**Kick-off: partial hand prosthesis with two powered fingers**

Our clinics fit people who have lost the ring and little fingers of the right hand and part of the index finger, but keep the thumb and middle finger. They need a grip for work and shopping. The clinics own the fittings, maintain them on their own benches and pay for the repairs. We expect 100 fittings a year.

**What it must do**
- Replace the ring and little fingers with powered ones that the wearer opens and closes without using the other hand.
- Press with at least 8 N at each powered fingertip, and close fully in under 1.5 s.
- Carry 4 kg hung on each powered finger, up to 20 mm from its knuckle, with the power off.
- Lengthen the index stump with a tip that the other hand sets. It must swing at least 90° toward the palm, hold against 20 N at its end, and not stay bent if that force comes from the side.
- Run for six hours and 600 full close-and-open cycles, then recharge within 8 hours.

**What it must fit**
- The wearer's hand, supplied as a scan. The two missing knuckles are about 23 mm apart, and the middle finger is 22 mm wide.
- Powered fingers no wider than 17 mm and no longer than 85 mm from the knuckle axis.
- Anything on the forearm: a girth of 230 to 255 mm, and at most 40 mm above the skin, to go under a coat sleeve.
- Our 12 V medical adapters. The fingers must be dead while one is plugged in.

**Limits**
- At most 260 g on the hand and 400 g in all.
- Electronics that survive sweat and drips. No washing or immersion.
- Skin contact materials to ISO 10993.
- A failed finger changed in 30 minutes with hand tools.
- Build cost of 5,000 euros a fitting, including everything shaped to the wearer.

Processes and suppliers are open.

## Design

I start with the mass on the hand, because it decides where things go. My first budget is 210 g on the hand and 100 g on the forearm. A battery for six hours weighs 34 g, and with its case and board it would use up the hand's 260 g. So battery and controller go on a forearm band, and only fingers, electrodes, socket, frame and index unit stay on the hand.

**A knuckle that holds with the motor off**

A motor in the palm would need no room in the finger, but even a 10 mm motor would stand 10 mm proud of a palm that still has to grip. I put it in the first segment. Motor and gearhead are 33.5 mm long, and the knuckle and middle joint are 49 mm apart, so they fit lengthwise with a short drive stage at the knuckle.

For that stage I compare bevel gears with a worm. Bevels waste less, but the gearhead would then see the whole knuckle torque, and a bag would drive the finger open unless I add a brake. A single-start worm on a sector with a pitch of 25 teeth to the circle gives 25:1, and with the 64:1 gearhead 1600:1. Its lead angle is 4.8°, so it locks while friction at the teeth stays above about 0.08. I count on 0.1 with PTFE grease. That margin is thin and needs a test. A bag jolts at every step and could work the finger open, so the test needs a swinging 4 kg; if the finger creeps, the worm must get a flatter lead, which costs closing speed or fingertip force.

The fingertip sets the torque. The pad is 72 mm from the knuckle and 23 mm from the middle joint, which follows at up to 1.15 times the knuckle's angle. The straight finger is worst: 72 + 1.15 × 23 = 98 mm, so 8 N takes 0.79 N m. The motor gives 3.3 mN m per ampere. Through 1600:1, at 73% for the gearhead and 29% for the worm stage, that makes 1.12 N m per ampere. I cut off at 0.9 A, or 0.98 N m. The rated torque is 0.49 N m, so the motor is braked as soon as its current gets to 0.9 A, and then the worm holds the squeeze. The gearhead sees 0.14 N m at that peak, which its purchase specification must allow.

At 0.98 N m the teeth carry 0.98 / 0.0075 = 131 N. The sector is phosphor bronze and the worm hardened 420 stainless. I thin the worm's thread to 0.74 mm, so that the weaker bronze keeps teeth 1.1 mm thick. The thrust goes into a bronze washer at each end of the worm, at 131 N / 12.3 mm² = 11 MPa. The worm runs on two bronze stubs, and the gearhead's shaft floats in it and passes only torque.

The first segment is a 6061-T6 housing, 13 mm wide, milled so that motor bore and worm bearings are cut in line. A 3 mm hardened spindle is pressed into its lugs. The sector's tang plugs into a milled stainless block on the frame and is held by one M2 screw. A shoulder under the tang bears on the block, so that a load on the finger doesn't pry that screw. Both fingers are mechanically identical, so the clinics stock one spare.

**The second joint without a second motor**

A motor for each middle joint would add 28 g for the pair before any worm stages, and a 33.5 mm motor doesn't fit an end segment that reaches 26 mm past its joint. A rigid link would work, but it would pass every knock on the fingertip to the worm. I use a doubled 0.8 mm fibre cord, looped through the fixed sector and ending on a cross pin in the end segment. When the fingertip is pushed shut the cord just goes slack, and a small tension spring straightens the joint.

At 10 N on the pad the cord pulls 85 N. A stainless lever inside the end segment takes that from cross pin to joint pin, so that the nylon doesn't. The middle joint has 102° of travel and needs 98°, so the knuckle reaches its stop first and an empty close doesn't stall on the cord. A shim between housing and fingertip carrier trims the cord's length.

**Fitting it to a hand that is still there**

A 2 mm silicone socket lies on the skin, pressed in printed moulds made from the scan. Over it goes a frame. Carbon laminate at 2 mm would be lightest, but each frame would need a cast and hours of skilled lay-up. The 5,000 euros decide for PA12, sintered straight from the scan. Nylon needs about three times the wall for the same stiffness, so I thicken the back and the thumb side and keep 2 mm over much of the palm. The finger seats are 5 mm thick.

The same budget rules out injection tools: 200 end segments a year don't repay one. Carrier, end segment, knuckle cover, thimble, case and lid are sintered too, and the pin holes of carrier and end segment are sized afterwards. Most of the small metal pieces are milled or turned from bar.

The index tip is rubber on a hardened steel strip. It turns on a friction hinge, which holds at any angle where a detent would hold only at steps. Two nested disc springs clamp the strip between bronze washers with 1000 N: 2 faces × 0.2 × 1000 N × 3.3 mm = 1.3 N m.

**Signals, wires and the wrist**

Buttons would take the other hand, so two muscle electrodes sit in the socket, at the little-finger edge and on the back of the hand. One closes the fingers and the other opens them. There is no encoder. The controller finds the end of a stroke from the motor current, so each finger has only two wires, and their plug passes through the block. Between frame and socket they join the electrode cables. Sweat gets in there, and a sealed plug would be too thick for the block. So the bench packs both halves with PFPE grease each time it joins them: they still pull apart, and it doesn't swell the socket as silicone grease would. One sleeved lead crosses the wrist with 135 mm free, of which I estimate that 80° of flexion takes 125 mm. That leaves little, so it must be measured on a bent wrist before the lead's length is fixed.

The board lies over the battery in a gasketed case. Its charger gives 150 mA from the 12 V adapter, and a transistor cuts the controller's supply while the adapter is in.

**Building and changing a finger**

Worm, stubs and gearmotor go into the housing first, then shim, carrier and roller, then sector, spindle and cover, and last the fingertip with its cord. The blocks are screwed through the frame into steel plates. The finger's plug goes through, the tang goes in, and the lock screw and a slit bush follow. Next come the forearm band with its case and the wires, then the socket with its electrodes, and last the index unit. To change a finger, the bench takes out two frame screws, folds the socket back, unplugs the finger, pulls the bush and undoes the lock screw.

**Against the memo**

- Fingertip force, 8 N: met by calculation, 0.79 N m of 0.98 with the finger straight, as long as friction in the worm stage stays under about 0.13. The first finger must show that on a force gauge; if it doesn't, the grease has to change.
- 4 kg at 20 mm: missed so far. 39 N × 20 mm = 0.78 N m is inside the peak, but the locking is still to be tested with the swinging bag. The same bag at the middle joint would put 1.9 N m on the teeth, so wearers must hang loads near the knuckle. A handle slides outward all the same, so everything from the worm to the frame's nylon finger seat must be proved to hold that 1.9 N m with a margin, which may take a wider sector.
- Closing under 1.5 s: met by calculation, 1.24 s for an empty close of 90° at 80°/s with the last tenth at half speed. With the pack down at 7 V it is 1.3 s, so the start ramp may cost 0.2 s at most.
- Six hours and 600 cycles: met by calculation. At 0.5 A a motor, 600 cycles of 2.5 s take 417 mAh, and the electronics 120 mAh, of 800 mAh.
- Recharge in 8 hours: 800 / 150 = 5.3 hours plus the slow end of the charge; to be tested.
- 12 V adapter, fingers dead on charge: met by the circuit.
- Hands-free control: to be tested on each wearer's muscle signals.
- Finger size: met, 15.4 mm wide and about 75 mm long. The blocks are 18 mm wide on knuckles 23 mm apart.
- Fit to the hand: frame and socket follow the scan, and the middle finger has a 22 mm opening; to be tested at each fitting.
- Forearm: met. The band closes to 227 mm, and at 255 mm its hook tape still laps about 20 mm. The switch guards stand at most 37 mm off the skin.
- Mass: the thick frame raises my estimate to about 235 g on the hand and 340 g in all. That is inside both limits, but 25 g to spare on the hand is too little to call it met until a fitting is weighed. If it is too heavy, the frame's wall is the first place to save.
- Index tip: swing met, at 100° from straight. Holding is 1.3 N m / 52 mm = 25 N, if friction is 0.2; to be tested. From the side, 20 N puts about 425 MPa on the hardened strip at its first hole. Even doubled at the hole's edge, that is below the strip's yield of well over 1000 MPa, so it springs back.
- Sweat and drips: missed for the motors; case and greased finger plugs are to be drip-tested before release to wearers. The fingers have no seals, only grease and a cover, and will need cleaning. That doesn't keep sweat off the motors' brush ends, so these must be sealed and drip-tested too, with a check that the motors stay cool enough. Room for the seal has to be found first: with no shim fitted, the carrier touches the motor's end.
- ISO 10993: silicone and 316 stainless are chosen for it. The neoprene band, the elastic strap that ties it to the frame and the electrodes touch the skin too; certificates and tests for all of them are to come.
- Finger change in 30 minutes: to be tested.
- 5,000 euros: not costed. Quotes for all pieces and the hours for scan, moulds and assembly must be added up before release. Sintering from the scan, one finger for both places and no injection tools serve it.

Three things worry me most. The bronze teeth see an estimated 500 MPa of contact stress at the peak, and their wear life is untried. The cord bends round a 3 mm roller. And the motor runs at 7.4 V on a 4.5 V winding, which is why no run may last over 2 s. Before release, a finger must run at full grip, 600 cycles in six hours, day after day until something gives, with the motor's temperature logged. If the teeth wear too soon they need a wider sector, and if the cord frays it needs a larger roller.

Open points, not yet in the model that follows:
- A finger that neither breaks nor creeps open under a bag: holds up release.
- Motors safe from drips: holds up release to wearers, but not bench trials.

design.py (build123d, millimetres) builds the pieces and their assembly, and ends with product, the parts list, where each made piece names the folder of its shop programs. Its other words: bodies: what moves as one, the first standing still; joins: how the copies of a body hold; joints: a tree, each at 0 in the pose drawn; holds_by: the pair that keeps a setting, or hand, or load; flexible: thin and springy; stops: copies that meet at the end of a range; cables: drawn only; order: each copy with the way it comes from, and how far; show: about six seconds of the product at work; stands: false if it is held, hung or bolted down; mounted: what a wall, door or bench holds; yearly: how many are made in a year; spec: the ratings, loads, sizes and flows of such a product; harnesses: wires and cables with their ends, holds and runs, cut to length; tolerances: datums, sizes and fits that matter, by piece. Part 1 of 3:

FILE: design.py
"""Partial hand prosthesis for a right hand: powered ring and little fingers, a hinged index tip, and a forearm band with battery and controller."""
import functools
import math

from build123d import *


# ---- The fitting. The hand lies palm up; its origin is the little finger's spindle, x runs to the elbow, y to the thumb.
HAND_HEIGHT = 119
KNUCKLES = {"ring": ((-8, 21.3, 1.7), 8, 6.5, -1.5), "little": ((0, 0, 0), 12, 10, 0)}  # spindle, splay, lean and roll of each block
OPEN_ANGLE = 13  # of an open finger to its block
KNUCKLE_TRAVEL = 90
TENDON_RATIO = 1.09
MIDDLE_TRAVEL = round(KNUCKLE_TRAVEL * TENDON_RATIO) + 4  # 4 degrees to spare: the knuckle meets its stop first, and the tendon takes no stall
FRAME_WALL, NOSE_WALL, STEP_WALL, SOCKET_WALL, LINER_GAP = 2, 5, 3, 2, 0.05  # a full grip bends the finger seats by 9 MPa at most
SOCKET_DEPTH = FRAME_WALL + LINER_GAP
SKIN_DEPTH = SOCKET_DEPTH + SOCKET_WALL
# Control cage of the frame's plain wall, outside. x: (y, z) from the little-finger edge over the palm and round the back
FRAME_ROWS = {
    116: [(-1, -7), (7, 4), (22, 11), (40, 17), (54, 18), (64, 8), (64, -12), (60, -30), (43, -37), (25, -40), (9, -33), (0, -18)],
    104: [(-1, -5), (7, 5), (22, 13), (40, 18), (54, 19), (65, 10), (65, -10), (60, -28), (43, -35), (25, -38), (8, -32), (-1, -17)],
    92: [(-3, -3), (6, 6), (22, 13), (40, 18), (55, 19), (68, 10), (68, -9), (60, -26), (43, -33), (25, -36), (7, -30), (-3, -15)],
    80: [(-6, 0), (5, 9), (22, 14), (42, 20), (59, 21), (74, 12), (77, -7), (63, -24), (44, -31), (24, -34), (3, -28), (-6, -13)],
    68: [(-5, 1), (4, 12), (22, 15), (44, 22), (63, 24), (81, 17), (84, -6), (66, -22), (45, -29), (23, -32), (4, -26), (-6, -12)],
    56: [(-6, 3), (2, 13), (22, 15), (45, 22), (66, 24), (86, 20), (90, -6), (68, -21), (46, -28), (22, -30), (0, -26), (-8, -11)],
    44: [(-8, 4), (-1, 14), (22, 14), (46, 18), (68, 22), (88, 22), (94, -6), (70, -20), (47, -27), (22, -28), (-5, -25), (-12, -12)],
    32: [(-9, 3), (-4, 10), (22, 11), (46, 12), (68, 15), (90, 23), (97, -7), (72, -19), (48, -25), (22, -25), (-6, -23), (-12, -12)],
    20: [(-11, 1), (-6, 6), (22, 7), (46, 8), (68, 15), (94, 26), (102, -6), (74, -17), (48, -22), (22, -20), (-5, -20), (-11, -11)],
    8: [(-10, 1), (-6, 4), (22, 5), (46, 7), (68, 16), (96, 28), (102, -4), (74, -14), (48, -20), (22, -14), (-4, -17), (-9, -10)],
    -4: [(-10, 1), (-6, 4), (22, 6), (46, 8), (68, 17), (95, 28), (101, -4), (74, -12), (48, -18), (22, -12), (-4, -16), (-8, -10)],
}
# Nylon needs three times the laminate's wall to be as stiff. x: what the wall gains outward at each place of the cage, so that 10 N move the thumb side's tongue by 1 mm
WALL_GAIN = {
    116: (0, 0, 0, 0, 0, 2, 3, 0, 0, 0, 0, 0),
    104: (0, 0, 0, 0, 0, 2, 4, 3, 2, 1, 0, 0),
    92: (0, 0, 0, 0, 0, 3, 5, 7, 6, 3, 1, 0),
    80: (0, 0, 0, 0, 0, 3, 4, 8, 7, 4, 1, 0),
    68: (0, 0, 0, 0, 0, 0, 2, 7, 6, 3, 1, 0),
    56: (0, 0, 0, 0, 0, 0, 1, 5, 5, 3, 0, 0),
    44: (0, 0, 0, 0, 0, 0, 1, 5, 5, 2, 0, 0),
    32: (0, 0, 0, 0, 1, 1, 1, 4, 4, 2, 0, 0),
    20: (0, 0, 0, 0, 1, 1, 0, 4, 4, 1, 0, 0),
    8: (0, 0, 0, 0, 1, 0, 0, 2, 2, 0, 0, 0),
    -4: (0, 0, 0, 0, 0, 0, 0, 0, 0, 0, 0, 0),
}
CHANNEL_LIFT = {9: (0, 0, 5), 10: (0, 3, 4)}  # these columns of the socket stand off the frame, for electrodes and wires
BEARERS = [(81, 26.8, 10, 22), (74, 34, 18, 8), (73, 1, 14, 5), (34, 31, 8, 12), (37, -0.5, 10, 8)]  # middle and size, in plan, of the pads by which the frame bears on the socket there
# The socket leaves the frame's cage behind the finger mounts, and runs on round the middle finger's root to the index stump.
SOCKET_ROWS = [
    [(20, 6, 0), (20, 11, 6), (20, 26, 7), (20, 46, 8), (20, 68, 15), (20, 94, 26), (20, 102, -6), (21, 74, -17), (20, 47, -23), (20, 26, -18), (20, 12, -15), (20, 6, -9)],
    [(8, 33, -1), (11, 35, 5), (11, 43, 6), (12, 52, 10), (14, 68, 15), (16, 95, 28), (13, 102, -4), (9, 74, -14), (9, 52, -19), (10, 42, -17), (10, 36, -13), (9, 34, -7)],
    [(-1, 36, 1), (0, 37, 7), (2, 46, 11), (4, 56, 13), (10, 71, 17), (12, 95, 29), (7, 104, 3), (0, 79, -12), (-1, 58, -16), (-2, 47, -14), (-4, 41, -10), (-3, 37, -5)],
    [(-14, 42, 3), (-10, 45, 9), (-5, 52, 12), (2, 64, 18), (8, 77, 22), (9, 95, 27), (4, 103, 10), (-3, 87, -6), (-7, 67, -13), (-10, 54, -12), (-12, 46, -8), (-13, 42, -3)],
]
# Trim lines: round the ball of the thumb, along the palm, round the wrist and back along the thumb side.
FRAME_TRIM = [(29, 86, 19), (24, 77, 19), (23, 66, 15), (26, 53, 12), (30, 43, 12), (35, 34, 13), (43, 26, 14), (54, 22, 15), (67, 21, 15), (80, 19, 13), (86, 14, 10), (88, 7, 7),
              (87, 0, 2), (85, -4, -7), (83, -2, -18), (86, 7, -28), (91, 24, -34), (95, 44, -32), (98, 61, -22), (99, 68, -8), (100, 67, 4), (103, 63, 11), (106, 56, 16),
              (105, 48, 18), (101, 45, 18), (95, 50, 18), (92, 59, 16), (88, 68, 11), (79, 76, 8), (66, 83, 8), (53, 88, 8), (42, 90, 10), (34, 89, 15)]
SOCKET_TRIM = [(32, 84, 19), (27, 75, 18), (27, 64, 15), (31, 52, 13), (38, 41, 14), (46, 33, 16), (59, 26, 16), (72, 23, 15), (82, 19, 13), (87, 13, 10), (88, 6, 6),
               (87, 0, 2), (85, -4, -7), (84, -1, -18), (88, 9, -25), (94, 24, -30), (98, 44, -31), (100, 61, -22), (100, 68, -8), (101, 67, 4), (103, 63, 11), (105, 56, 16),
               (104, 46, 18), (101, 39, 17), (96, 37, 17), (93, 41, 18), (92, 49, 19), (90, 58, 17), (86, 66, 14), (78, 74, 12), (65, 81, 12), (52, 86, 13), (42, 88, 15)]
FRAME_FRONT = [(0, 32.5), (7, 39), (12, 50), (15, 64), (17, 76), (20, 86), (21, 97), (21, 110)]  # the strap's front edge, in plan
NOSE_RIB, NOSE_RIB_Y, NOSE_RIB_W = [(-12, 9), (-20.5, 9), (-14.2, 0), (-14.2, -8), (-18, -19), (-12, -19)], 8.6, 3.4  # in the ring block's axes
FRAME_SCREWS = [(76, 12.5, 11.5), (100, 56.5, 16)]
MIDDLE_FINGER_AT, MIDDLE_FINGER_WAY, MIDDLE_FINGER_D = (-4, 56.5, 0), (-0.97, -0.03, 0.2), 22
ELECTRODES = [(52, 4, -20), (48, 30, -23)]  # closing and opening sites
ELECTRODE_L, ELECTRODE_W, ELECTRODE_H, ELECTRODE_RIM = 14, 8, 3.6, 1
FRAME_SCREW_D, FRAME_SCREW_L, FRAME_SCREW_HEAD = 3, 3, (7.5, 1.3)
ANCHOR_D, ANCHOR_L, ANCHOR_FLANGE, ANCHOR_FLANGE_T = 5, 3.7, 9, 0.8  # the screw seats on the barrel once the silicone is squeezed by a sixth
ANCHOR_SOCKET = (3.05, 1.5)  # across flats and depth: a 3 mm key holds the anchor from inside while its screw is turned

# ---- Powered finger. Its origin is the spindle; x runs to the tip, z to the palm side.
MODULE, TEETH, PRESSURE_ANGLE, BACKLASH = 0.6, 25, 20, 0.05
GAPS = range(-2, 8)  # counted from the one that the worm stands in when the finger is open
WORM_PITCH_D, WORM_L, WORM_ROOT_W, WORM_CHAMFER = 12 * MODULE, 5.6, 0.6, 0.5
WORM_D, WORM_ROOT_D, WORM_LEAD = WORM_PITCH_D + 2 * MODULE, WORM_PITCH_D - 2.5 * MODULE, math.pi * MODULE
THREAD_T = WORM_LEAD - WORM_ROOT_W - 2.5 * MODULE * math.tan(math.radians(PRESSURE_ANGLE))  # 0.74 of steel on the pitch line, which leaves 1.1 for the bronze tooth
LEAD_ANGLE = math.degrees(math.atan(MODULE / WORM_PITCH_D))
THROAT_R, GAP_ROOT_W = WORM_D / 2 + MODULE / 4, 0.5  # the sector's gaps wrap the worm, which bears on lines across one or two teeth
MOTOR_Z = -(MODULE * TEETH + WORM_PITCH_D) / 2
MOTOR_D, GEARHEAD_L, MOTOR_L, MOTOR_X, MOTOR_BORE = 10, 13.5, 20, 8, 10.04
MOTOR_END = MOTOR_X + GEARHEAD_L + MOTOR_L
NOSE_D, NOSE_PITCH, NOSE_L, NOSE_TAP = 5.5, 0.5, 1.5, 2.25  # the gearhead's M5.5 x 0.5 nose
SHAFT_D, SHAFT_FLAT, SHAFT_END, SHAFT_FLOAT, RUNNING_PLAY = 2, 0.75, -1.15, 0.08, 0.03  # the shaft floats in the worm, and passes only torque
JOURNAL_D, JOURNAL_L, JOURNAL_EDGE, TIP_GAP = 4, 1.6, 0.2, 0.25  # the bore in each end of the worm, whose floor no journal reaches
AXLE_HEAD_D, HEAD_BORE, QUILL_BORE, SEAT_GRIP = 4.7, NOSE_D - NOSE_PITCH, 2.2, 0.02  # quill and pintle are pressed home on their heads
QUILL_STEP, QUILL_HEAD_L, PINTLE_HEAD_L = MOTOR_X - NOSE_TAP - 1.5 * NOSE_PITCH, 1, 0.6  # the gearhead's nose stays 0.5 off the quill
WASHER_D, WASHER_BORE, WASHER_T, END_FLOAT = 5.7, JOURNAL_D + 0.1, 0.5, 0.05  # one on each ground end of the worm, 11 MPa in a full grip; with the pocket they alone set its float
SPACER_D, SPACER_BORE, SPACER_T = 6, 3.1, 0.9
SPINDLE_D, SPINDLE_L, SPINDLE_GRIP, LEAD_IN = 3, 13, 0.01, 0.3
SECTOR_R, SECTOR_T, SECTOR_FROM = MODULE * (TEETH + 2) / 2, 3.5, -116
SECTOR_NECK, SECTOR_FILLET = [(5.6, 5.7), (3.7, 3.5)], 1.1
SHOULDER_FOOT, SHOULDER_RELIEF = -7.3, 0.3  # under its tang the sector bears on the block's face, so that a load on the finger doesn't pry the lock screw
HORN_REACH = 4.2  # the sector's horn is the closing stop: it lands on the floor of the housing's slot, up to this x
TANG_TOP, TANG_BOTTOM, TANG_PLAY = 1.7, -3.5, 0.04
TANG_BAND = 0.01  # plus or minus, on each face of tang and window, so that any finger goes into any block
TANG_KEY, WINDOW_CORNER = 0.9, 1.02  # one bevelled edge and one round corner: a finger goes in one way up only
TENDON_EYE, TENDON_EYE_D, TENDON_EYE_MOUTH, TENDON_D = (4.7, -28), 1.4, 2.6, 0.8  # radius and angle on the sector
BLOCK_W, BLOCK_FRONT, BLOCK_BACK = 18, -5, -10.6
TANG_END = BLOCK_BACK + 0.2  # clear of the frame, so that the shoulder seats
BLOCK_OUTLINE = [(BLOCK_FRONT, 4.1), (BLOCK_BACK, 5.1), (BLOCK_BACK, -11.2), (-9, -11.2), (BLOCK_FRONT, -7.8)]
BLOCK_NOTCH = (-8.4, 2.9, 8, 2.2)  # front, both sides and floor of the notch that a lever lifts the block by
BLOCK_LEDGE = (-6, 3.7)  # back and floor of the step along its front edge
CORNER_RELIEF_D, CORNER_RELIEF_IN = 1.5, 0.5
LOCK_X, LOCK_SEAT, LOCK_D, LOCK_L, LOCK_HOLE, LOCK_BORE = -7.9, 2.6, 2, 5, 2.2, 4.2
MOUNT_Y, MOUNT_Z, MOUNT_SEAT, MOUNT_D, MOUNT_HOLE, MOUNT_BORE = 5.5, -0.2, -8.1, 2.5, 2.7, 4.8
PLATE_L, PLATE_W, PLATE_T = 16.4, 5.4, 2.5
BLOCK_WIRE_Z, BLOCK_WIRE_D = -5.8, 5.4  # passes the finger's plug
BUSH_D, BUSH_BORE, BUSH_SLIT, BUSH_COLLAR = BLOCK_WIRE_D + 0.08, 3.6, 1, (5.7, NOSE_WALL)
HOUSING_W, HOUSING_TOP, HOUSING_CORNER, HOUSING_BACK, HOUSING_END = 13, -0.75, 3.5, -6.5, 35
LUG_R, LUG_W, LUG_FOOT, LUG_SHOULDER, LUG_RUNOUT = 3.5, 11.2, 8, -4.4, (9, 4.5)
STOP_AT, STOP_D, STOP_L, STOP_FACE, HEEL_Z = (-3, -4.3, -5.6), 2.5, 6, 3.2, -8.4  # the stop screw's tip, in the block's axes, and the heel that lands on it
KEEL_R, KEEL_Z, KEEL_END = 3.3, -8, 4  # round the worm the housing narrows from this height to a boss for the pintle
SLOT_W, SLOT_END, SLOT_FLOOR, MILL_CORNER = 5.4, 10.8, -7.6, 1.6
SEAM_X, SEAM_W, SEAM_DEPTH = 11.4, 0.4, 0.15  # the line round the housing, ahead of the slot
POCKET_L, POCKET_W, POCKET_FLOOR = WORM_L + 2 * (WASHER_T + END_FLOAT), 9, -7.5  # the worm's
TENDON_Y, TENDON_Z, TENDON_HOLE = 2.1, -4.25, 2.2
WIRE_Y, WIRE_Z, WIRE_HOLE = 4.6, -5.25, 1.8
GROOVE_END, GROOVE_FLOOR, GROOVE_W = 5, 3.6, 3.5  # the wires wrap round the lug here as the finger closes
COVER_GAP, COVER_WALL, COVER_EAR_R = 0.2, 0.9, 3.3
RAMP_DEPTH, RAMP_ANGLE, RAMP_W = 0.8, 30, 4  # inside each ear
COVER_ROWS, COVER_ROOM = [(-7.5, 4), (-4.5, 5.1), (0, 6.6), (4, 7.5), (8, 7.5), (12, 7.5)], [(-6.7, 3.5), (-3.4, 4.6), (3.8, 6.7), (13, 6.7)]  # place and radius about the worm
COVER_FRONT, COVER_BACK = [(5.6, -2.6), (6, -7), (10, -12), (10, -13.5), (3.5, -19)], [(-7.9, -19), (-7.9, -9.7), (-4.2, -4.8)]
SHIM_T, SHIM_WINDOW, SHIM_MOUTH = 0.5, (11, 7.6), 9.4  # trims the tendon: none, or 0.1 to 1.5 thick in steps of 0.1, each 2 degrees of the closed middle joint
CARRIER_X, CARRIER_FLANGE, CARRIER_END, CARRIER_ROOM = HOUSING_END + SHIM_T, 2.2, 43.6, 42.8
CARRIER_SCREW_Z, CARRIER_SCREW_D, CARRIER_SCREW_L, CARRIER_TAP = -2.65, 1.6, 8, (6.2, 7.5)
VENT_X, VENT_DIP, VENT_D = 40.5, 23, 1.6
ROLLER_AT, ROLLER_D, ROLLER_L, ROLLER_BORE, ROLLER_BAY, BAY_CORNER = (40.6, -2.65), 3, 5.5, 1.1, (6.2, -5.15), 1.3
ROLLER_WAIST, PIN_NOTCH, PIN_NOTCH_AT = 0.2, (2.4, 4.4), (40.2, -2.35)  # diameter, floor and place of the notches that bare the ends of the roller's pin
SMALL_PIN_D, SMALL_PIN_L, PIN_PLAY = 1, 10, 0.05
SIZING = 0.02  # what drill or reamer takes out of a sintered hole
JOINT_AT, JOINT_PIN_D, JOINT_PIN_L, JOINT_PLAY = (48.9, -7.15), 2, 14, 0.08
EAR_R, EAR_W, EAR_GAP, LOBE_R = 3.2, 11, 5.4, 1.5
# End segment, from the middle joint: place and tilt of each section, its width, depth and fullness.
END_ROWS = [(-5.5, -0.3, 0, 14.8, 10.6, 6), (0, -0.7, 0, 15.4, 12, 6), (5.5, -0.2, 0, 14.4, 11.8, 4.5), (11.5, 0.3, 0, 12, 10.6, 2.6), (17, 0.7, 15, 11.6, 10.8, 2.2),
            (20.6, 1.8, 35, 11.6, 11.6, 2), (22.3, 3.4, 50, 10.8, 10.8, 2)]
FORK_W, FORK_END, CHEEK_R = 11.5, 6, 4.7
FACET_X, FACET_ANGLE = 3.5, 14  # this face lands on the carrier when the finger is closed
CROSS_PIN_AT, CROSS_PIN_D, CROSS_PIN_L = (3.4, 2.8), 1.5, 15
PIN_GRIP = 0.02  # the joint pin is pressed into both cheeks of the tendon lever; the cross pin slides through them
LEVER_R, LEVER_W, LEVER_SLOT, LEVER_SLOT_END, LEVER_ROOF, LEVER_HOLE = 1.8, 5, 3.2, 6.6, 0.3, 2
SPRING_PIN_AT, END_SCREWS = (3.4, -2.4), [(11.2, 1.8), (16, -0.9)]  # the first screw holds the tendon lever, the second the spring
END_SCREW_D, END_SCREW_L, END_SCREW_HEAD, END_SCREW_SEAT, END_SCREW_PILOT = 1.8, 9, (3.6, 1.2), -4.9, 1.45
END_POCKET, END_POCKET_W = [(5, -4.8), (17.5, -2.4), (17.5, 1), (13.3, 3.6), (5, 4.7)], LEVER_W + 0.4
SPRING_D, SPRING_WIRE, SPRING_COILS, SPRING_FREE = 2.8, 0.3, 22, 7.8  # lengths count between the pins that it hooks round
PAD_D, PAD_T, PAD_STUD_D, PAD_STUD_L = 10, 1, 5, 1.5

# ---- Index unit. Its origin is the hinge; x runs to the tip, z along the bolt to the thumb side.
INDEX_AT, INDEX_WAY, INDEX_AXIS = (-36, 85.5, 23.8), (-0.87, 0.2, 0.45), (0.34, 0.9, 0.25)
INDEX_BACK, INDEX_RANGE = 3, [-117, 103]  # the tip stands 3 degrees past straight
STUMP_ROWS = [(-34.5, 3, 8.2, 15.6), (-27, 3, 8.3, 15.2), (-19, 2.5, 7.9, 14.7), (-11, 2, 7.8, 13.6), (-3, 2, 7.2, 11.5)]  # centre and radius of the cage round sleeve and thimble
STUMP_TURNS = [-5, 20, 47, 75, 108, 150, 197, 238, 268, 292, 314, 334]
THIMBLE_RIM, THIMBLE_RIM_WAY = (-32.5, 3, 8.2), (1, -0.25, 0.25)  # the rim is cut back on the palm side
THIMBLE_END, THIMBLE_EDGE = -7, 3
THIMBLE_WALL, SLEEVE_END, SLEEVE_GRIP = 1.4, -19, 0.1
STRIP_T, STRIP_W, STRIP_EYE_D, STRIP_FILLET, STRIP_HOLE, STRIP_FIRST, STRIP_PITCH = 2, 5, 10, 2, 2, 9.5, 5
STEM_L = 38
BASE_BEND, BASE_BEND_R, BASE_PLAY = 9, 3, 0.15  # inside the thimble the base bends into a broad foot
FOOT_NECK, FOOT_L, FOOT_W, FOOT_SCREW_X = 1.2, 11, 14, -17.6  # the hinge's 1.7 N m bear on the nylon with 5 MPa, whatever the glue does
FOOT_HOLE_Z = STRIP_T + BASE_BEND_R + FOOT_NECK + FOOT_L / 2
HINGE_D, HINGE_PITCH, HINGE_L, HINGE_RUNOUT, HINGE_AF, HINGE_HEAD_T = 3, 0.5, 6.5, 2.1, 9, 1.2
HINGE_SHOULDER = (4, 1.2)  # centres the disc springs
HINGE_NUT_D, HINGE_NUT_T, NUT_SLOT = 8, 1.4, (1, 0.5)
BARREL_D, BARREL_L, BARREL_RELIEF = 5, 4.4, (3.1, 2)  # the nut's barrel is the pivot
BARREL_FLATS, FLATS_PLAY = 4.2, 0.06  # these key nut and bolt to the base, so that the stem drags on both faces
FRICTION_D, FRICTION_BORE, FRICTION_T = 8, BARREL_D + 0.1, 0.3  # fitted dry
BASE_Z = -FRICTION_T / 2 - STRIP_T
DISC_D, DISC_BORE, DISC_T, DISC_FREE, DISC_FITTED = 10, 4.2, 0.6, 0.85, 0.66
TIP_ROWS, TIP_END_R = [(24, 0, 13), (29, -0.3, 13.6), (34, -0.9, 14.8), (39, -0.6, 14.6), (44, 0.4, 12.2), (48, 0.8, 11.2), (52, 0.9, 10.4)], 4.5  # place, rise and diameter

# ---- Forearm band. Its origin is on the arm's axis at the band's front edge; z points to the case.
BAND_AT, BAND_SPLAY, BAND_DROP, BAND_ROLL = (176, 47, -37), 14, 14, 212
BAND_R, BAND_T, BAND_W = 38, 3, 40
BAND_SEAM, BAND_OPEN, LOOP_SPAN, TAB_SPAN = 125, 18, 60, 120  # degrees, from the case: the girth sets from 12 mm less to 35 mm more
LOOP_T, LOOP_W, TAB_T, TAB_W = 1.5, 38, 1.5, 30
LINK_W, LINK_T, LINK_SAG, LINK_TURN, LINK_LAP = 10, 1.5, 0.35, 44, 15
LINK_SEATS, LINK_WAY = [(70, 10, -28), (78, 10, -29), (86, 10, -30)], [(111, 12, -39), (140, 26, -60)]
CASE_L, CASE_W, CASE_CORNER, CASE_WALL, CASE_SADDLE = 70, 42, 9, 2, (32, 3.5)
CASE_H, LID_H, LID_EDGE, LIP = 18.5, 10.3, 4, (0.9, 1.8, 0.3)  # 4 over the pack: 0.5 for its tape, 1.3 to swell and 1.1 for the switch's pins
FOAM_T, FOAM_FITTED = 1, 0.7  # gasket and switch seal; the posts set their squeeze
CASE_RIM = CASE_H - FOAM_FITTED
BATTERY, BATTERY_X = (52, 25, 12.5), 5.5
POSTS, POST_D, CASE_SCREW_D, CASE_SCREW_L, CASE_SCREW_HEAD, CASE_SCREW_SEAT = (30, 31), 5.4, 2.2, 9.5, (4.2, 1.8), 3.2
SEAL_WASHER, SEAL_WASHER_FITTED = (4.2, 2.2, 0.5), 0.4
BOARD, BOARD_X, BOARD_CORNER, BOARD_HOLE = (46, 37, 1.2), 9.5, 7, 2.4
GROMMET_W, GROMMET_GRIP, GROMMET_FLANGE, GROMMET_TAIL = 7, 0.2, 1, (6.4, 5.4, 5)  # the tail's two diameters and length
LEAD_D, LEAD_Y, LEAD_Z = 3.7, 5.6, CASE_RIM - GROMMET_W / 2
BATTERY_PLUG_AT, BATTERY_PITCH = (-17.7, -7), 2
SWITCH_AT, SWITCH_BODY, SWITCH_LEVER, SWITCH_TRAVEL, SWITCH_PITCH, SWITCH_HOLE = (0, -13.5), (12.7, 6.9, 6.4), (4, 3, 4), 4, 4.7, 1.6
SWITCH_SLOT, SWITCH_GUARD = (SWITCH_LEVER[0] + SWITCH_TRAVEL + 0.6, SWITCH_LEVER[1] + 0.6), (18, 1.5, 2.2, 9)  # the ribs' length, thickness, height and the gap between them
JACK_AT, JACK_PEGS, JACK_PEG_D, JACK_Z, JACK_HOLE = (18.2, 0), (-1.85, 3.15), 1, 2.9, 5.5
LAMP_AT, PIPE_D, PIPE_L, PIPE_HEAD = (18, 9), 4, 7.5, (5, 0.8)  # one light pipe over the battery lamp and the charge lamp
SOUNDER_AT, SOUND_PORT, MEMBRANE = (6, 12.4), 2.5, (6, 0.3)

# ---- Wiring: where it is held in the frame, where each knuckle's slack lies behind its block, and the free lengths
WRIST_CLIP, FINGER_PLUGS, WIRE_CLIPS = (80, 20, -30), {"ring": (46, 20, -26), "little": (46, 13, -25)}, {"ring": (32, 17, -22), "little": (32, 10, -22)}
LEAD_GROOVE_L = 14  # the lead is potted in it with silicone
CLIP_L, CLIP_WALL, CLIP_FLOOR, CLIP_BORE, CLIP_MOUTH = 4, 1.1, 0.3, 1.5, 0.5  # the mouth is this share of the bore
RIM_CLIP, LEAD_WAY = FRAME_TRIM[17], [(124, 66, -90), (98, 68, -72)]  # from a clip on the frame's rim the lead loops across the back of the wrist, which takes 125 of it at 80 degrees of flexion
SLACK_LOOPS = {"ring": (-22, 10, -3), "little": (-22, 5, -3)}
CUT = {"battery": 28, "case": 22, "lead": 135, "rim": 42, "channel": 35, "closing electrode": 31, "opening electrode": 29, "clip": 13, "ring": 90, "little": 89, "carrier": 10.5}

ON_FACE = (Align.CENTER, Align.CENTER, Align.MIN)
UNDER_FACE = (Align.CENTER, Align.CENTER, Align.MAX)
INDEX = Plane(INDEX_AT, x_dir=Vector(INDEX_AXIS).cross(Vector(INDEX_WAY)).cross(Vector(INDEX_AXIS)), z_dir=INDEX_AXIS)
BAND = Pos(BAND_AT) * Rot(Z=BAND_SPLAY) * Rot(Y=BAND_DROP) * Rot(X=BAND_ROLL)
BLOCKS = [Pos(at) * Rot(Z=180 + splay) * Rot(Y=-lean) * Rot(X=roll) for at, splay, lean, roll in KNUCKLES.values()]


def polar(radius, angle):
    return radius * math.cos(math.radians(angle)), radius * math.sin(math.radians(angle))


def turned(point, angle):
    return polar(math.hypot(*point), math.degrees(math.atan2(point[1], point[0])) + angle)


def touch(radius, point, side):
    """Where a line from the point touches a circle about the origin."""
    return polar(radius, math.degrees(math.atan2(point[1], point[0]) + side * math.acos(radius / math.hypot(*point))))


def stump_ring(x, y, z, radius):
    return tuple(tuple(INDEX.from_local_coords((x, y + polar(radius, a)[1], z - polar(radius, a)[0]))) for a in STUMP_TURNS)


FRAME_CAGE = tuple(tuple((x, y, z) for y, z in row) for x, row in FRAME_ROWS.items())
SOCKET_CAGE = (*(tuple(tuple(Vector(p) + Vector(CHANNEL_LIFT.get(k, (0, 0, 0)))) for k, p in enumerate(row)) for row in FRAME_CAGE[:-3]),
               *map(tuple, SOCKET_ROWS), *(stump_ring(*row) for row in STUMP_ROWS))


def blend(points, t):
    """A cubic B-spline span."""
    weights = ((1 - t) ** 3, 3 * t**3 - 6 * t * t + 4, -3 * t**3 + 3 * t * t + 3 * t + 1, t**3)
    return [sum(w * p[k] for w, p in zip(weights, points)) / 6 for k in range(3)]


def on_cage(cage, u, v):
    """The smooth surface of a cage, at row u and column v."""
    column, row = math.floor(v), max(0, min(int(u), len(cage) - 2))
    line = [blend([r[(column + k) % len(r)] for k in range(-1, 3)], v - column) for r in cage[max(row - 1, 0):row + 3]]
    if row == 0:
        line.insert(0, [2 * a - b for a, b in zip(line[0], line[1])])
    if len(line) < 4:
        line.append([2 * a - b for a, b in zip(line[-1], line[-2])])
    return blend(line, u - row)


def under(cage, u, v, depth):
    """The point that lies so deep under the surface, and the way out there."""
    here = Vector(on_cage(cage, u, v))
    out = ((Vector(on_cage(cage, u, v + 0.001)) - here).normalized()).cross((Vector(on_cage(cage, u + 0.001, v)) - here).normalized()).normalized()
    return here - out * depth, out


SHELL_CAGE = tuple(tuple(tuple(Vector(p) + under(FRAME_CAGE, u, v, 0)[1] * gain) for v, (p, gain) in enumerate(zip(row, WALL_GAIN[x])))
                   for u, (x, row) in enumerate(zip(FRAME_ROWS, FRAME_CAGE)))


@functools.cache
def seat(cage, near, depth=0):
    """The plane that lies on the surface next to a point, with its x toward the elbow."""
    off = lambda uv: math.dist(on_cage(cage, *uv), near)
    u, v = min(((i, j / 2) for i in range(len(cage)) for j in range(2 * len(cage[0]))), key=off)
    for step in (0.5 * 0.7**k for k in range(16)):
        u, v = min(((u + i * step, v + j * step) for i in (-1, 0, 1) for j in (-1, 0, 1)), key=off)
    at, out = under(cage, u, v, depth)
    return Plane(at, x_dir=Vector(1, 0, 0) - out * out.X, z_dir=out)


def hoop(points):
    return Edge.make_spline(points, periodic=True, parameters=list(range(len(points) + 1)))


@functools.cache
def hand_form(cage, depth):
    """The solid that lies so deep under a cage's surface."""
    rings = [[under(cage, i / 2, j / 3, depth)[0] for j in range(24, 24 + 3 * len(cage[0]))] for i in range(2 * len(cage) - 1)]
    for end in (0, -1):
        a, b, c = (Vector(p) for p in cage[end][::4])
        square = (b - a).cross(c - a).normalized()
        rings[end] = [p - square * (p - a).dot(square) for p in rings[end]]
    return Solid.make_loft([Wire([hoop(ring)]) for ring in rings])


def trim_band(cage, line, depth, over=3):
    """A ribbon that stands square on the surface along a trim line."""
    seats = [seat(cage, p) for p in line]
    run = [sum(math.dist(a, b) for a, b in zip(line[:k], [*line[1:], line[0]])) for k in range(len(line) + 1)]
    return Face.make_surface_from_curves(*(Edge.make_spline([s.origin - s.z_dir * d for s in seats], periodic=True, parameters=run) for d in (depth - over, depth + 4.5)))


def past_stump(x):
    """All that lies beyond a place on the index stump."""
    return INDEX * Solid.make_cylinder(19, 40, Plane((x, *THIMBLE_RIM[1:]), z_dir=(1, 0, 0)))


def before_seats(wall, step_wall):
    """The room in front of the two finger seats, and beside the step between them."""
    ring, little = BLOCKS
    return [ring * Solid.make_box(40, 60, 60, Plane((BLOCK_BACK - wall, -BLOCK_W / 2 - STEP_WALL, -35))),
            little * Solid.make_box(40, 40, 60, Plane((BLOCK_BACK - wall, -BLOCK_W / 2 - 1 - step_wall, -35)))]


def oval(width, depth, fullness):
    """A section between an ellipse (2) and a rectangle."""
    reach = lambda a: (abs(polar(2 / width, a)[0]) ** fullness + abs(polar(2 / depth, a)[1]) ** fullness) ** (-1 / fullness)
    return Face(Wire([hoop([Vector(polar(reach(a), a)) for a in range(-90, 270, 15)])]))


# ---- Socket and frame
def clip_section(bore):
    """A clip that grips a lead, open toward +y."""
    with BuildSketch(mode=Mode.PRIVATE) as section:
        with Locations((0, -CLIP_FLOOR)):
            Rectangle(bore + 2 * CLIP_WALL, bore + 2 * CLIP_WALL)
        Circle(bore / 2, mode=Mode.SUBTRACT)
        Rectangle(CLIP_MOUTH * bore, 2 * bore, align=(Align.CENTER, Align.MIN), mode=Mode.SUBTRACT)
    return section.sketch


def rim_clip():
    """The middle of the lead's clip, with x slanting out over the rim and z toward the elbow."""
    rim = seat(FRAME_CAGE, RIM_CLIP, -FRAME_WALL)
    return Plane(rim.origin, x_dir=rim.z_dir - rim.y_dir, z_dir=rim.x_dir).offset(LEAD_D / 2 + 2 * CLIP_FLOOR)


def make_frame():
    with BuildPart() as bearers:
        with BuildSketch(Plane.XY.offset(-12)):
            for x, y, length, width in BEARERS:
                with Locations((x, y)):
                    RectangleRounded(length, width, 2)
        extrude(amount=-30)
        add(hand_form(SOCKET_CAGE, FRAME_WALL), mode=Mode.SUBTRACT)
        groove = seat(FRAME_CAGE, WRIST_CLIP, FRAME_WALL + CLIP_FLOOR + LEAD_D)
        with BuildSketch(Plane(groove.origin, x_dir=groove.z_dir, z_dir=groove.x_dir)):
            SlotOverall(2 * LEAD_D, LEAD_D)
        extrude(amount=LEAD_GROOVE_L / 2, both=True, mode=Mode.SUBTRACT)
    with BuildPart() as room:
        add(hand_form(FRAME_CAGE, FRAME_WALL))
        for cutter in before_seats(NOSE_WALL, STEP_WALL):
            add(cutter, mode=Mode.SUBTRACT)
        with BuildSketch(Plane(BLOCKS[0] * Plane.XZ.offset(NOSE_RIB_Y).location)):  # a rib braces the open side of the ring finger's seat
            Polygon(*NOSE_RIB, align=None)
        extrude(amount=NOSE_RIB_W, mode=Mode.SUBTRACT)
        add(bearers.part, mode=Mode.SUBTRACT)
        with BuildSketch(*(seat(SOCKET_CAGE, p, SKIN_DEPTH - ELECTRODE_H) for p in ELECTRODES)):  # a boss presses each electrode on the skin
            RectangleRounded(ELECTRODE_L - 4, ELECTRODE_W - 2, 2)
        extrude(amount=ELECTRODE_H, mode=Mode.SUBTRACT)
    with BuildPart() as frame:
        add(hand_form(SHELL_CAGE, 0))
        for cutter in before_seats(0, 0):
            add(cutter, mode=Mode.SUBTRACT)
        add(room.part, mode=Mode.SUBTRACT)
        with BuildSketch():  # bares the roots of the index and middle fingers
            with BuildLine():
                Spline(*FRAME_FRONT)
                Polyline(FRAME_FRONT[-1], (-20, FRAME_FRONT[-1][1]), (-20, FRAME_FRONT[0][1]), FRAME_FRONT[0])
            make_face()
        extrude(amount=50, both=True, mode=Mode.SUBTRACT)
        add(frame.part.split(trim_band(FRAME_CAGE, FRAME_TRIM, 0, max(map(max, WALL_GAIN.values())) + 1), Keep.ALL).sort_by(lambda s: s.bounding_box().max.X)[0], mode=Mode.REPLACE)
        with Locations(*(seat(FRAME_CAGE, p) for p in FRAME_SCREWS)):
            Cylinder(ANCHOR_D / 2 + 0.15, 4 * FRAME_WALL, mode=Mode.SUBTRACT)
        with Locations(seat(FRAME_CAGE, FRAME_SCREWS[1])):  # a flat seat where the tongue thickens
            Cylinder(FRAME_SCREW_HEAD[0] / 2 + 0.25, FRAME_WALL, align=ON_FACE, mode=Mode.SUBTRACT)
        with BuildSketch(*(Plane(block * Plane.YZ.offset(BLOCK_BACK + 1).location) for block in BLOCKS)):
            with Locations((-MOUNT_Y, MOUNT_Z), (MOUNT_Y, MOUNT_Z)):
                Circle(MOUNT_D / 2 + 0.2)
            with Locations((WIRE_Y, BLOCK_WIRE_Z)):
                Circle(BUSH_COLLAR[0] / 2 + 0.15)  # the finger's plug passes here too
        extrude(amount=-NOSE_WALL - 1.1, mode=Mode.SUBTRACT)
        for near in WIRE_CLIPS.values():
            middle = seat(FRAME_CAGE, near, FRAME_WALL + CLIP_FLOOR + CLIP_BORE / 2)
            extrude(Plane(middle.origin, x_dir=-middle.y_dir, z_dir=middle.x_dir) * clip_section(CLIP_BORE), CLIP_L / 2, both=True)
        extrude(Plane(rim_clip().location * Plane.YZ.location) * clip_section(LEAD_D), CLIP_L / 2, both=True)
    return frame.part


@functools.cache
def socket_forms():
    """The socket's outside, the hand model inside it, and the middle finger that passes through it."""
    finger = Plane(Vector(MIDDLE_FINGER_AT) - Vector(MIDDLE_FINGER_WAY) * 6, z_dir=MIDDLE_FINGER_WAY)
    return (hand_form(SOCKET_CAGE, SOCKET_DEPTH) - past_stump(SLEEVE_END), hand_form(SOCKET_CAGE, SKIN_DEPTH) - past_stump(SLEEVE_END - SOCKET_WALL),
            Solid.make_cylinder(MIDDLE_FINGER_D / 2, 18, finger))


def make_socket():
    outside, hand, finger = socket_forms()
    with BuildPart() as socket:
        add(outside)
        add(hand, mode=Mode.SUBTRACT)
        add(socket.part.split(trim_band(SOCKET_CAGE, SOCKET_TRIM, SOCKET_DEPTH), Keep.ALL).sort_by(lambda s: s.bounding_box().max.X)[0], mode=Mode.REPLACE)
        add(finger, mode=Mode.SUBTRACT)
        add(socket_windows(), mode=Mode.SUBTRACT)
    return socket.part


def socket_windows():
    """Holes for the screw anchors and windows for the electrodes."""
    with BuildPart(mode=Mode.PRIVATE) as windows:
        with BuildSketch(*(seat(FRAME_CAGE, p, SOCKET_DEPTH + SOCKET_WALL / 2) for p in FRAME_SCREWS)):
            Circle(ANCHOR_D / 2)
        with BuildSketch(*(seat(SOCKET_CAGE, p, SOCKET_DEPTH + SOCKET_WALL / 2) for p in ELECTRODES)):
            RectangleRounded(ELECTRODE_L - 2 * SLEEVE_GRIP, ELECTRODE_W - 2 * SLEEVE_GRIP, 2)
        extrude(amount=SOCKET_WALL + 0.5, both=True)
    return windows.part


def make_anchor():
    with BuildPart() as anchor:
        Cylinder(ANCHOR_FLANGE / 2, ANCHOR_FLANGE_T, align=UNDER_FACE)
        Cylinder(ANCHOR_D / 2, ANCHOR_L, align=ON_FACE)
        Hole(FRAME_SCREW_D / 2)
        with BuildSketch(Plane.XY.offset(-ANCHOR_FLANGE_T)):
            RegularPolygon(ANCHOR_SOCKET[0] / 2, 6, major_radius=False)
        extrude(amount=ANCHOR_SOCKET[1], mode=Mode.SUBTRACT)
    return anchor.part


def make_mount_plate():
    with BuildPart() as plate:
        with BuildSketch():
            SlotOverall(PLATE_L, PLATE_W)
            with GridLocations(2 * MOUNT_Y, 0, 2, 1):
                Circle(MOUNT_D / 2, mode=Mode.SUBTRACT)
        extrude(amount=PLATE_T)
    return plate.part


def make_electrode():
    with BuildPart() as electrode:  # its contact bars face -z
        with BuildSketch():
            RectangleRounded(ELECTRODE_L, ELECTRODE_W, 2)
        extrude(amount=ELECTRODE_H)
        with BuildSketch(Plane.XY.offset(SOCKET_WALL), Plane.XY.offset(-0.5)):  # the socket's wall lies between these two rims
            RectangleRounded(ELECTRODE_L + 2 * ELECTRODE_RIM, ELECTRODE_W + 2 * ELECTRODE_RIM, 3)
        extrude(amount=0.5)
        with GridLocations(4.5, 0, 3, 1):
            Box(2.5, ELECTRODE_W - 2, 0.8, align=UNDER_FACE)
    return electrode.part


# ---- Powered finger
def tang_corners():
    """The window's three relieved corners; the fourth is the key."""
    return [(side * (SECTOR_T / 2 - CORNER_RELIEF_IN), z) for side in (-1, 1) for z in (TANG_BOTTOM + CORNER_RELIEF_IN, TANG_TOP - CORNER_RELIEF_IN)][1:]


def notch_outline():
    front, left, right, _ = BLOCK_NOTCH
    with BuildSketch(mode=Mode.PRIVATE) as outline:
        with Locations((front - 3, (left + right) / 2)):
            RectangleRounded(6, right - left, SECTOR_FILLET)
    return outline.sketch


def ledge_gap():
    """The ledge parts over the sector's arm."""
    with BuildSketch(mode=Mode.PRIVATE) as gap:
        with Locations((0, BLOCK_LEDGE[1])):
            RectangleRounded(SECTOR_T + 2 * LEAD_IN, 2 * BLOCK_LEDGE[1], SECTOR_FILLET)
    return gap.sketch


def make_knuckle_block():
    with BuildPart() as block:
        with BuildSketch(Plane.XZ):
            Polygon(*BLOCK_OUTLINE, align=None)
        extrude(amount=BLOCK_W / 2, both=True)
        with BuildSketch(Plane.YZ):
            with Locations((0, (TANG_TOP + TANG_BOTTOM) / 2)):
                RectangleRounded(SECTOR_T + TANG_PLAY, TANG_TOP - TANG_BOTTOM + TANG_PLAY, WINDOW_CORNER)
            with Locations(*tang_corners()):
                Circle(CORNER_RELIEF_D / 2)
            with Locations((-MOUNT_Y, MOUNT_Z), (MOUNT_Y, MOUNT_Z)):
                Circle(MOUNT_HOLE / 2)
            with Locations((WIRE_Y, BLOCK_WIRE_Z)):
                Circle(BLOCK_WIRE_D / 2)
            with Locations(STOP_AT[1:]):
                Circle(STOP_D / 2)
        extrude(amount=BLOCK_BACK, mode=Mode.SUBTRACT)
        with BuildSketch(Plane.YZ):
            with Locations((-MOUNT_Y, MOUNT_Z), (MOUNT_Y, MOUNT_Z)):
                Circle(MOUNT_BORE / 2)
        extrude(amount=MOUNT_SEAT, mode=Mode.SUBTRACT)
        with Locations((LOCK_X, 0, LOCK_SEAT)):
            Cylinder(LOCK_BORE / 2, 4, align=ON_FACE, mode=Mode.SUBTRACT)
            Cylinder(LOCK_HOLE / 2, 2, align=UNDER_FACE, mode=Mode.SUBTRACT)
        extrude(Pos(Z=BLOCK_NOTCH[3]) * notch_outline(), 4, mode=Mode.SUBTRACT)
        with Locations((BLOCK_LEDGE[0], 0, BLOCK_LEDGE[1])):
            Box(2, BLOCK_W, 2, align=(Align.MIN, Align.CENTER, Align.MIN), mode=Mode.SUBTRACT)
        extrude(Plane.YZ.offset(BLOCK_LEDGE[0]) * ledge_gap(), 2, dir=(1, 0, 0), mode=Mode.SUBTRACT)
    return block.part


def sector_outline():
    closed = OPEN_ANGLE + KNUCKLE_TRAVEL
    teeth_end, horn = closed + math.degrees(math.asin(SLOT_FLOOR / SECTOR_R)), turned((HORN_REACH, SLOT_FLOOR), closed)
    relief, shoulder = BLOCK_FRONT + SHOULDER_RELIEF, TANG_BOTTOM - 2 * SECTOR_FILLET
    with BuildSketch(mode=Mode.PRIVATE) as outline:
        with BuildLine():
            CenterArc((0, 0), SECTOR_R, SECTOR_FROM, teeth_end - SECTOR_FROM)
            Polyline(polar(SECTOR_R, teeth_end), horn, *SECTOR_NECK, (BLOCK_FRONT + 0.3, TANG_TOP), (TANG_END, TANG_TOP), (TANG_END, TANG_BOTTOM), (relief, TANG_BOTTOM))
            CenterArc((relief, TANG_BOTTOM - SECTOR_FILLET), SECTOR_FILLET, 90, -180)
            Polyline((relief, shoulder), (BLOCK_FRONT, shoulder), (BLOCK_FRONT, SHOULDER_FOOT), polar(SECTOR_R, SECTOR_FROM))
        make_face()
        fillet(outline.vertices().sort_by_distance(SECTOR_NECK[1])[0], SECTOR_FILLET)
        chamfer(outline.vertices().group_by(Axis.X)[0], LEAD_IN)
    return outline.sketch


def flank_point(z, reach, side):
    """Where a hob leaves the flank of the gap on +x: the cut of that point of the worm which lies z off the sector's middle and reaches so far toward the spindle."""
    radius, slope, pitch = math.hypot(reach, z), math.tan(math.radians(PRESSURE_ANGLE)), WORM_PITCH_D / 2
    place = MODULE / 2 * math.atan2(z, reach) + side * ((THREAD_T + BACKLASH) / 2 - (radius - pitch) * slope)
    contact = (reach - pitch) / (MODULE / 2 * z / radius**2 + side * slope * reach / radius)
    return turned((-MOTOR_Z - reach, contact), math.degrees((place - contact) / (MODULE * TEETH / 2)))


def gap_flank(z, side):
    """One side of a throated gap, z off the middle: the corner of its root, then the flank from the worm's crest out past the sector's rim."""
    crest, root = math.sqrt((WORM_D / 2) ** 2 - z * z), WORM_ROOT_D / 2
    flank = [flank_point(z, crest + (root - crest) * k / 8, side) for k in range(9)]
    middle = z * math.tan(math.radians(LEAD_ANGLE))
    return [(x, middle + side * max(abs(y - middle), GAP_ROOT_W / 2)) for x, y in [(-MOTOR_Z - math.sqrt(THROAT_R**2 - z * z), flank[0][1]), *flank]]


def tooth_gap():
    with BuildPart(mode=Mode.PRIVATE) as gap:
        for z in (k * (SECTOR_T + 0.2) / 4 for k in range(-2, 3)):
            left, right = gap_flank(z, 1), gap_flank(z, -1)
            with BuildSketch(Plane.XY.offset(z)):
                with BuildLine():
                    Polyline(right[1], right[0], left[0], left[1])
                    Spline(*left[1:])
                    Line(left[-1], right[-1])
                    Spline(*right[:0:-1])
                make_face()
        loft()
    return gap.part


def gap_angles():
    return [OPEN_ANGLE - 90 + k * 360 / TEETH for k in GAPS]


def make_sector():
    with BuildPart() as sector:  # lies flat, with its spindle along z
        extrude(sector_outline(), SECTOR_T / 2, both=True)
        gap = tooth_gap()
        for angle in gap_angles():
            add(Rot(Z=angle) * gap, mode=Mode.SUBTRACT)
        Hole((SPINDLE_D + RUNNING_PLAY) / 2)
        with Locations(*(Plane((*polar(*TENDON_EYE), side * SECTOR_T / 2), z_dir=(0, 0, side)) for side in (-1, 1))):  # eased, so that it doesn't cut the cord
            CounterSinkHole(TENDON_EYE_D / 2, TENDON_EYE_MOUTH / 2, counter_sink_angle=90)
        with Locations(Plane((LOCK_X, 0, 0), z_dir=(0, 1, 0))):
            Hole(LOCK_D / 2)
        with Locations((BLOCK_FRONT, TANG_BOTTOM, SECTOR_T / 2)):  # the key
            Box(BLOCK_FRONT - BLOCK_BACK, *[TANG_KEY * math.sqrt(2)] * 2, rotation=(45, 0, 0), align=(Align.MAX, Align.CENTER, Align.CENTER), mode=Mode.SUBTRACT)
            with Locations((0, -LEAD_IN)):
                Cone(0, TANG_KEY + LEAD_IN, TANG_KEY + LEAD_IN, align=UNDER_FACE, mode=Mode.SUBTRACT)
    return sector.part


def finger_section(top=HOUSING_TOP):
    """The first segment across: round over the motor, flat on the palm side."""
    half = HOUSING_W / 2
    with BuildSketch(mode=Mode.PRIVATE) as section:
        with BuildLine():
            Polyline((half, MOTOR_Z), (half, top), (-half, top), (-half, MOTOR_Z))
            CenterArc((0, MOTOR_Z), half, 180, 180)
        make_face()
        fillet(section.vertices().group_by(Axis.Y)[-1], HOUSING_CORNER)
    return section.sketch

def keel_section(grow, radius):
    """The knuckle across: upright sides that run in to a round back about the worm."""
    half, top = HOUSING_W / 2 + grow, 3 * LUG_R
    y, rise = touch(radius, (half, KEEL_Z - MOTOR_Z), -1)
    z = MOTOR_Z + rise
    with BuildSketch(mode=Mode.PRIVATE) as section:
        with BuildLine():
            Polyline((y, z), (half, KEEL_Z), (half, top), (-half, top), (-half, KEEL_Z), (-y, z))
            ThreePointArc((-y, z), (0, MOTOR_Z - radius), (y, z))
        make_face()
    return section.sketch


def lug_outline():
    foot, bottom = (LUG_FOOT, HOUSING_TOP), MOTOR_Z - HOUSING_W
    heel = [turned((STOP_AT[0], STOP_AT[2] + side * STOP_FACE / 2), -OPEN_ANGLE) for side in (1, -1)]
    front, back = touch(LUG_R, foot, 1), touch(LUG_R, heel[0], -1)
    with BuildSketch(mode=Mode.PRIVATE) as outline:
        with BuildLine():
            ThreePointArc(front, (0, LUG_R), back)
            Polyline(back, *heel, (HOUSING_BACK, HEEL_Z), (HOUSING_BACK, bottom), (LUG_FOOT, bottom), foot, front)
        make_face()
    return outline.sketch


def ear_rooms():
    """What is taken off the lugs' outer faces for the cover's ears, in plan."""
    x, radius = LUG_RUNOUT
    with BuildSketch(mode=Mode.PRIVATE) as rooms:
        with Locations(*((x - 10, side * (LUG_W / 2 + radius)) for side in (-1, 1))):
            SlotCenterToCenter(20, 2 * radius)
    return rooms.sketch


def groove_outline():
    with BuildSketch(mode=Mode.PRIVATE) as outline:
        corners = [(GROOVE_END, -LUG_R), (GROOVE_END, -LUG_R - GROOVE_W), (HOUSING_BACK - 2, -LUG_R - GROOVE_W), (HOUSING_BACK - 2, 2), (-LUG_R, 2)]
        with BuildLine():
            FilletPolyline((0, -LUG_R), *corners, (-LUG_R, 0), radius=MILL_CORNER)
            CenterArc((0, 0), LUG_R, 180, 90)
        make_face()
    return outline.sketch


def make_motor_housing():
    with BuildPart() as housing:
        extrude(Plane.YZ.offset(HOUSING_BACK) * keel_section(0, KEEL_R), KEEL_END - HOUSING_BACK, dir=(1, 0, 0))
        extrude(Plane.YZ.offset(KEEL_END) * finger_section(top=3 * LUG_R), LUG_FOOT - KEEL_END, dir=(1, 0, 0))
        extrude(Plane.XZ * lug_outline(), HOUSING_W, both=True, mode=Mode.INTERSECT)
        extrude(Plane.YZ.offset(LUG_FOOT) * finger_section(), HOUSING_END - LUG_FOOT, dir=(1, 0, 0))
        with BuildSketch(Plane.YZ.offset(SEAM_X)):
            add(finger_section())
            offset(amount=-SEAM_DEPTH, mode=Mode.SUBTRACT)
        extrude(amount=SEAM_W, dir=(1, 0, 0), mode=Mode.SUBTRACT)
        extrude(Pos(Z=LUG_SHOULDER) * ear_rooms(), 15, mode=Mode.SUBTRACT)
        with BuildSketch(Plane.XY.offset(SLOT_FLOOR)):  # for the sector
            RectangleRounded(2 * SLOT_END, SLOT_W, MILL_CORNER)
        extrude(amount=15, mode=Mode.SUBTRACT)
        with BuildSketch(Plane.XY.offset(POCKET_FLOOR)):  # the worm goes in from the back of the finger
            RectangleRounded(POCKET_L, POCKET_W, MILL_CORNER)
        extrude(amount=-15, mode=Mode.SUBTRACT)
        extrude(Plane.XZ.offset(-GROOVE_FLOOR) * groove_outline(), 5, dir=(0, 1, 0), mode=Mode.SUBTRACT)
        for d, y, z, to in ((MOTOR_BORE, 0, MOTOR_Z, MOTOR_X), (NOSE_D, 0, MOTOR_Z, MOTOR_X - NOSE_TAP), (HEAD_BORE, 0, MOTOR_Z, QUILL_STEP), (JOURNAL_D, 0, MOTOR_Z, HOUSING_BACK), (WIRE_HOLE, WIRE_Y, WIRE_Z, 0),
                            (TENDON_HOLE, TENDON_Y, TENDON_Z, SLOT_END - MILL_CORNER), (TENDON_HOLE, -TENDON_Y, TENDON_Z, SLOT_END - MILL_CORNER),
                            (CARRIER_SCREW_D, 0, CARRIER_SCREW_Z, HOUSING_END - CARRIER_TAP[0]), (CARRIER_SCREW_D - 0.35, 0, CARRIER_SCREW_Z, HOUSING_END - CARRIER_TAP[1])):
            with Locations(Plane((HOUSING_END, y, z), z_dir=(1, 0, 0))):
                Hole(d / 2, HOUSING_END - to)
        with Locations(Plane((HOUSING_BACK, 0, MOTOR_Z), z_dir=(-1, 0, 0))):  # for the pintle's head
            Hole(HEAD_BORE / 2, PINTLE_HEAD_L)
        with Locations(Plane((HOUSING_END, 0, MOTOR_Z), z_dir=(1, 0, 0))):  # lead-in for the gearmotor
            Cone(MOTOR_BORE / 2 - LEAD_IN, MOTOR_BORE / 2 + LEAD_IN, 2 * LEAD_IN, align=UNDER_FACE, mode=Mode.SUBTRACT)
        with Locations(Plane((0, LUG_W / 2, 0), z_dir=(0, 1, 0))):
            CounterSinkHole((SPINDLE_D - SPINDLE_GRIP) / 2, SPINDLE_D / 2 + LEAD_IN, counter_sink_angle=90)
    return housing.part


def make_worm():
    root, crest = WORM_ROOT_D / 2, WORM_D / 2 + 0.1
    mouth, first = WORM_ROOT_W / 2 + (crest - root) * math.tan(math.radians(PRESSURE_ANGLE)), -3 * WORM_LEAD
    with BuildPart() as turn:
        with BuildLine():
            Helix(WORM_LEAD, WORM_LEAD, WORM_PITCH_D / 2)
        with BuildSketch(Plane.XZ):
            Polygon((root, -WORM_ROOT_W / 2), (crest, -mouth), (crest, mouth), (root, WORM_ROOT_W / 2), align=None)
        sweep(is_frenet=True)
    with BuildPart() as worm:  # one start, right hand
        Cylinder(WORM_D / 2, WORM_L, rotation=(0, 0, 90))
        chamfer(worm.edges().filter_by(GeomType.CIRCLE), WORM_CHAMFER)
        for k in range(6):
            add(Pos(Z=first + k * WORM_LEAD) * turn.part, mode=Mode.SUBTRACT)
        with BuildSketch():
            Circle((SHAFT_D + SHAFT_FLOAT) / 2)
            split(bisect_by=Plane.YZ.offset(SHAFT_FLAT + SHAFT_FLOAT / 2), keep=Keep.BOTTOM)
        extrude(amount=WORM_L, both=True, mode=Mode.SUBTRACT)
        with Locations((0, 0, -WORM_L / 2), (0, 0, WORM_L / 2)):
            Cylinder(JOURNAL_D / 2, 2 * JOURNAL_L, mode=Mode.SUBTRACT)
    return worm.part


PINTLE_SEAT_L, QUILL_SEAT_L = -POCKET_L / 2 - HOUSING_BACK - PINTLE_HEAD_L, QUILL_STEP - POCKET_L / 2
AXLE_PIN_L = WASHER_T + END_FLOAT + JOURNAL_L - TIP_GAP


def stub_axle(seat_l, head_l, bore=0):
    """Pressed into the housing below z = 0, as far as its head; the worm runs on the pin above."""
    with BuildPart() as axle:
        Cylinder((JOURNAL_D + SEAT_GRIP) / 2, seat_l, align=UNDER_FACE)
        with Locations((0, 0, -seat_l)):
            Cylinder(AXLE_HEAD_D / 2, head_l, align=UNDER_FACE)
        Cylinder((JOURNAL_D - RUNNING_PLAY) / 2, AXLE_PIN_L, align=ON_FACE)
        chamfer(axle.edges().sort_by(Axis.Z)[-1], JOURNAL_EDGE)
        if bore:
            Hole(bore / 2)
    return axle.part


def make_pintle():
    return stub_axle(PINTLE_SEAT_L, PINTLE_HEAD_L)  # carries the worm's far end


def make_quill():
    return stub_axle(QUILL_SEAT_L, QUILL_HEAD_L, QUILL_BORE)  # carries its near end, clear of the shaft


def plain_ring(outside, bore, length):
    with BuildPart() as ring:
        Cylinder(outside / 2, length, align=ON_FACE)
        Hole(bore / 2)
    return ring.part


def make_thrust_washer():
    return plain_ring(WASHER_D, WASHER_BORE, WASHER_T)


def make_spacer():
    return plain_ring(SPACER_D, SPACER_BORE, SPACER_T)


def make_roller():
    bore, rim = ROLLER_BORE / 2, ROLLER_D / 2
    with BuildPart() as roller:
        with BuildSketch(Plane.XZ):
            with BuildLine():
                Polyline((rim, ROLLER_L), (bore, ROLLER_L), (bore, 0), (rim, 0))
                ThreePointArc((rim, 0), (rim - ROLLER_WAIST, ROLLER_L / 2), (rim, ROLLER_L))
            make_face()
        revolve(axis=Axis.Z)
    return roller.part


def make_wire_bush():
    with BuildPart() as bush:  # slit: it goes over the wires once their plug is through, and springs into the block from behind
        Cylinder(BUSH_D / 2, BLOCK_FRONT - BLOCK_BACK, align=ON_FACE)
        chamfer(bush.edges().sort_by(Axis.Z)[-1], LEAD_IN)
        Cylinder(BUSH_COLLAR[0] / 2, BUSH_COLLAR[1], align=UNDER_FACE)
        Hole(BUSH_BORE / 2)
        Box(BUSH_D, BUSH_SLIT, 4 * NOSE_WALL, align=(Align.MIN, Align.CENTER, Align.CENTER), mode=Mode.SUBTRACT)
    return bush.part


def make_gearmotor():
    with BuildPart() as motor:  # the gearhead's face is at z = 0
        Cylinder(MOTOR_D / 2, GEARHEAD_L, align=ON_FACE)
        chamfer(motor.edges().filter_by(GeomType.CIRCLE), 0.2)
        with Locations((0, 0, GEARHEAD_L)):
            Cylinder(MOTOR_D / 2, MOTOR_L, align=ON_FACE)
        Cylinder(NOSE_D / 2, NOSE_L, align=UNDER_FACE)
        Cylinder((SHAFT_D + RUNNING_PLAY) / 2, 8, mode=Mode.SUBTRACT)
    return motor.part


def make_gearmotor_shaft():
    with BuildPart() as shaft:
        with Locations((0, 0, SHAFT_END - MOTOR_X)):
            Cylinder(SHAFT_D / 2, MOTOR_X - SHAFT_END + 3.95, align=ON_FACE)
            with Locations((SHAFT_FLAT, 0)):
                Box(1, SHAFT_D, WORM_L / 2 - SHAFT_END, align=(Align.MIN, Align.CENTER, Align.MIN), mode=Mode.SUBTRACT)
    return shaft.part
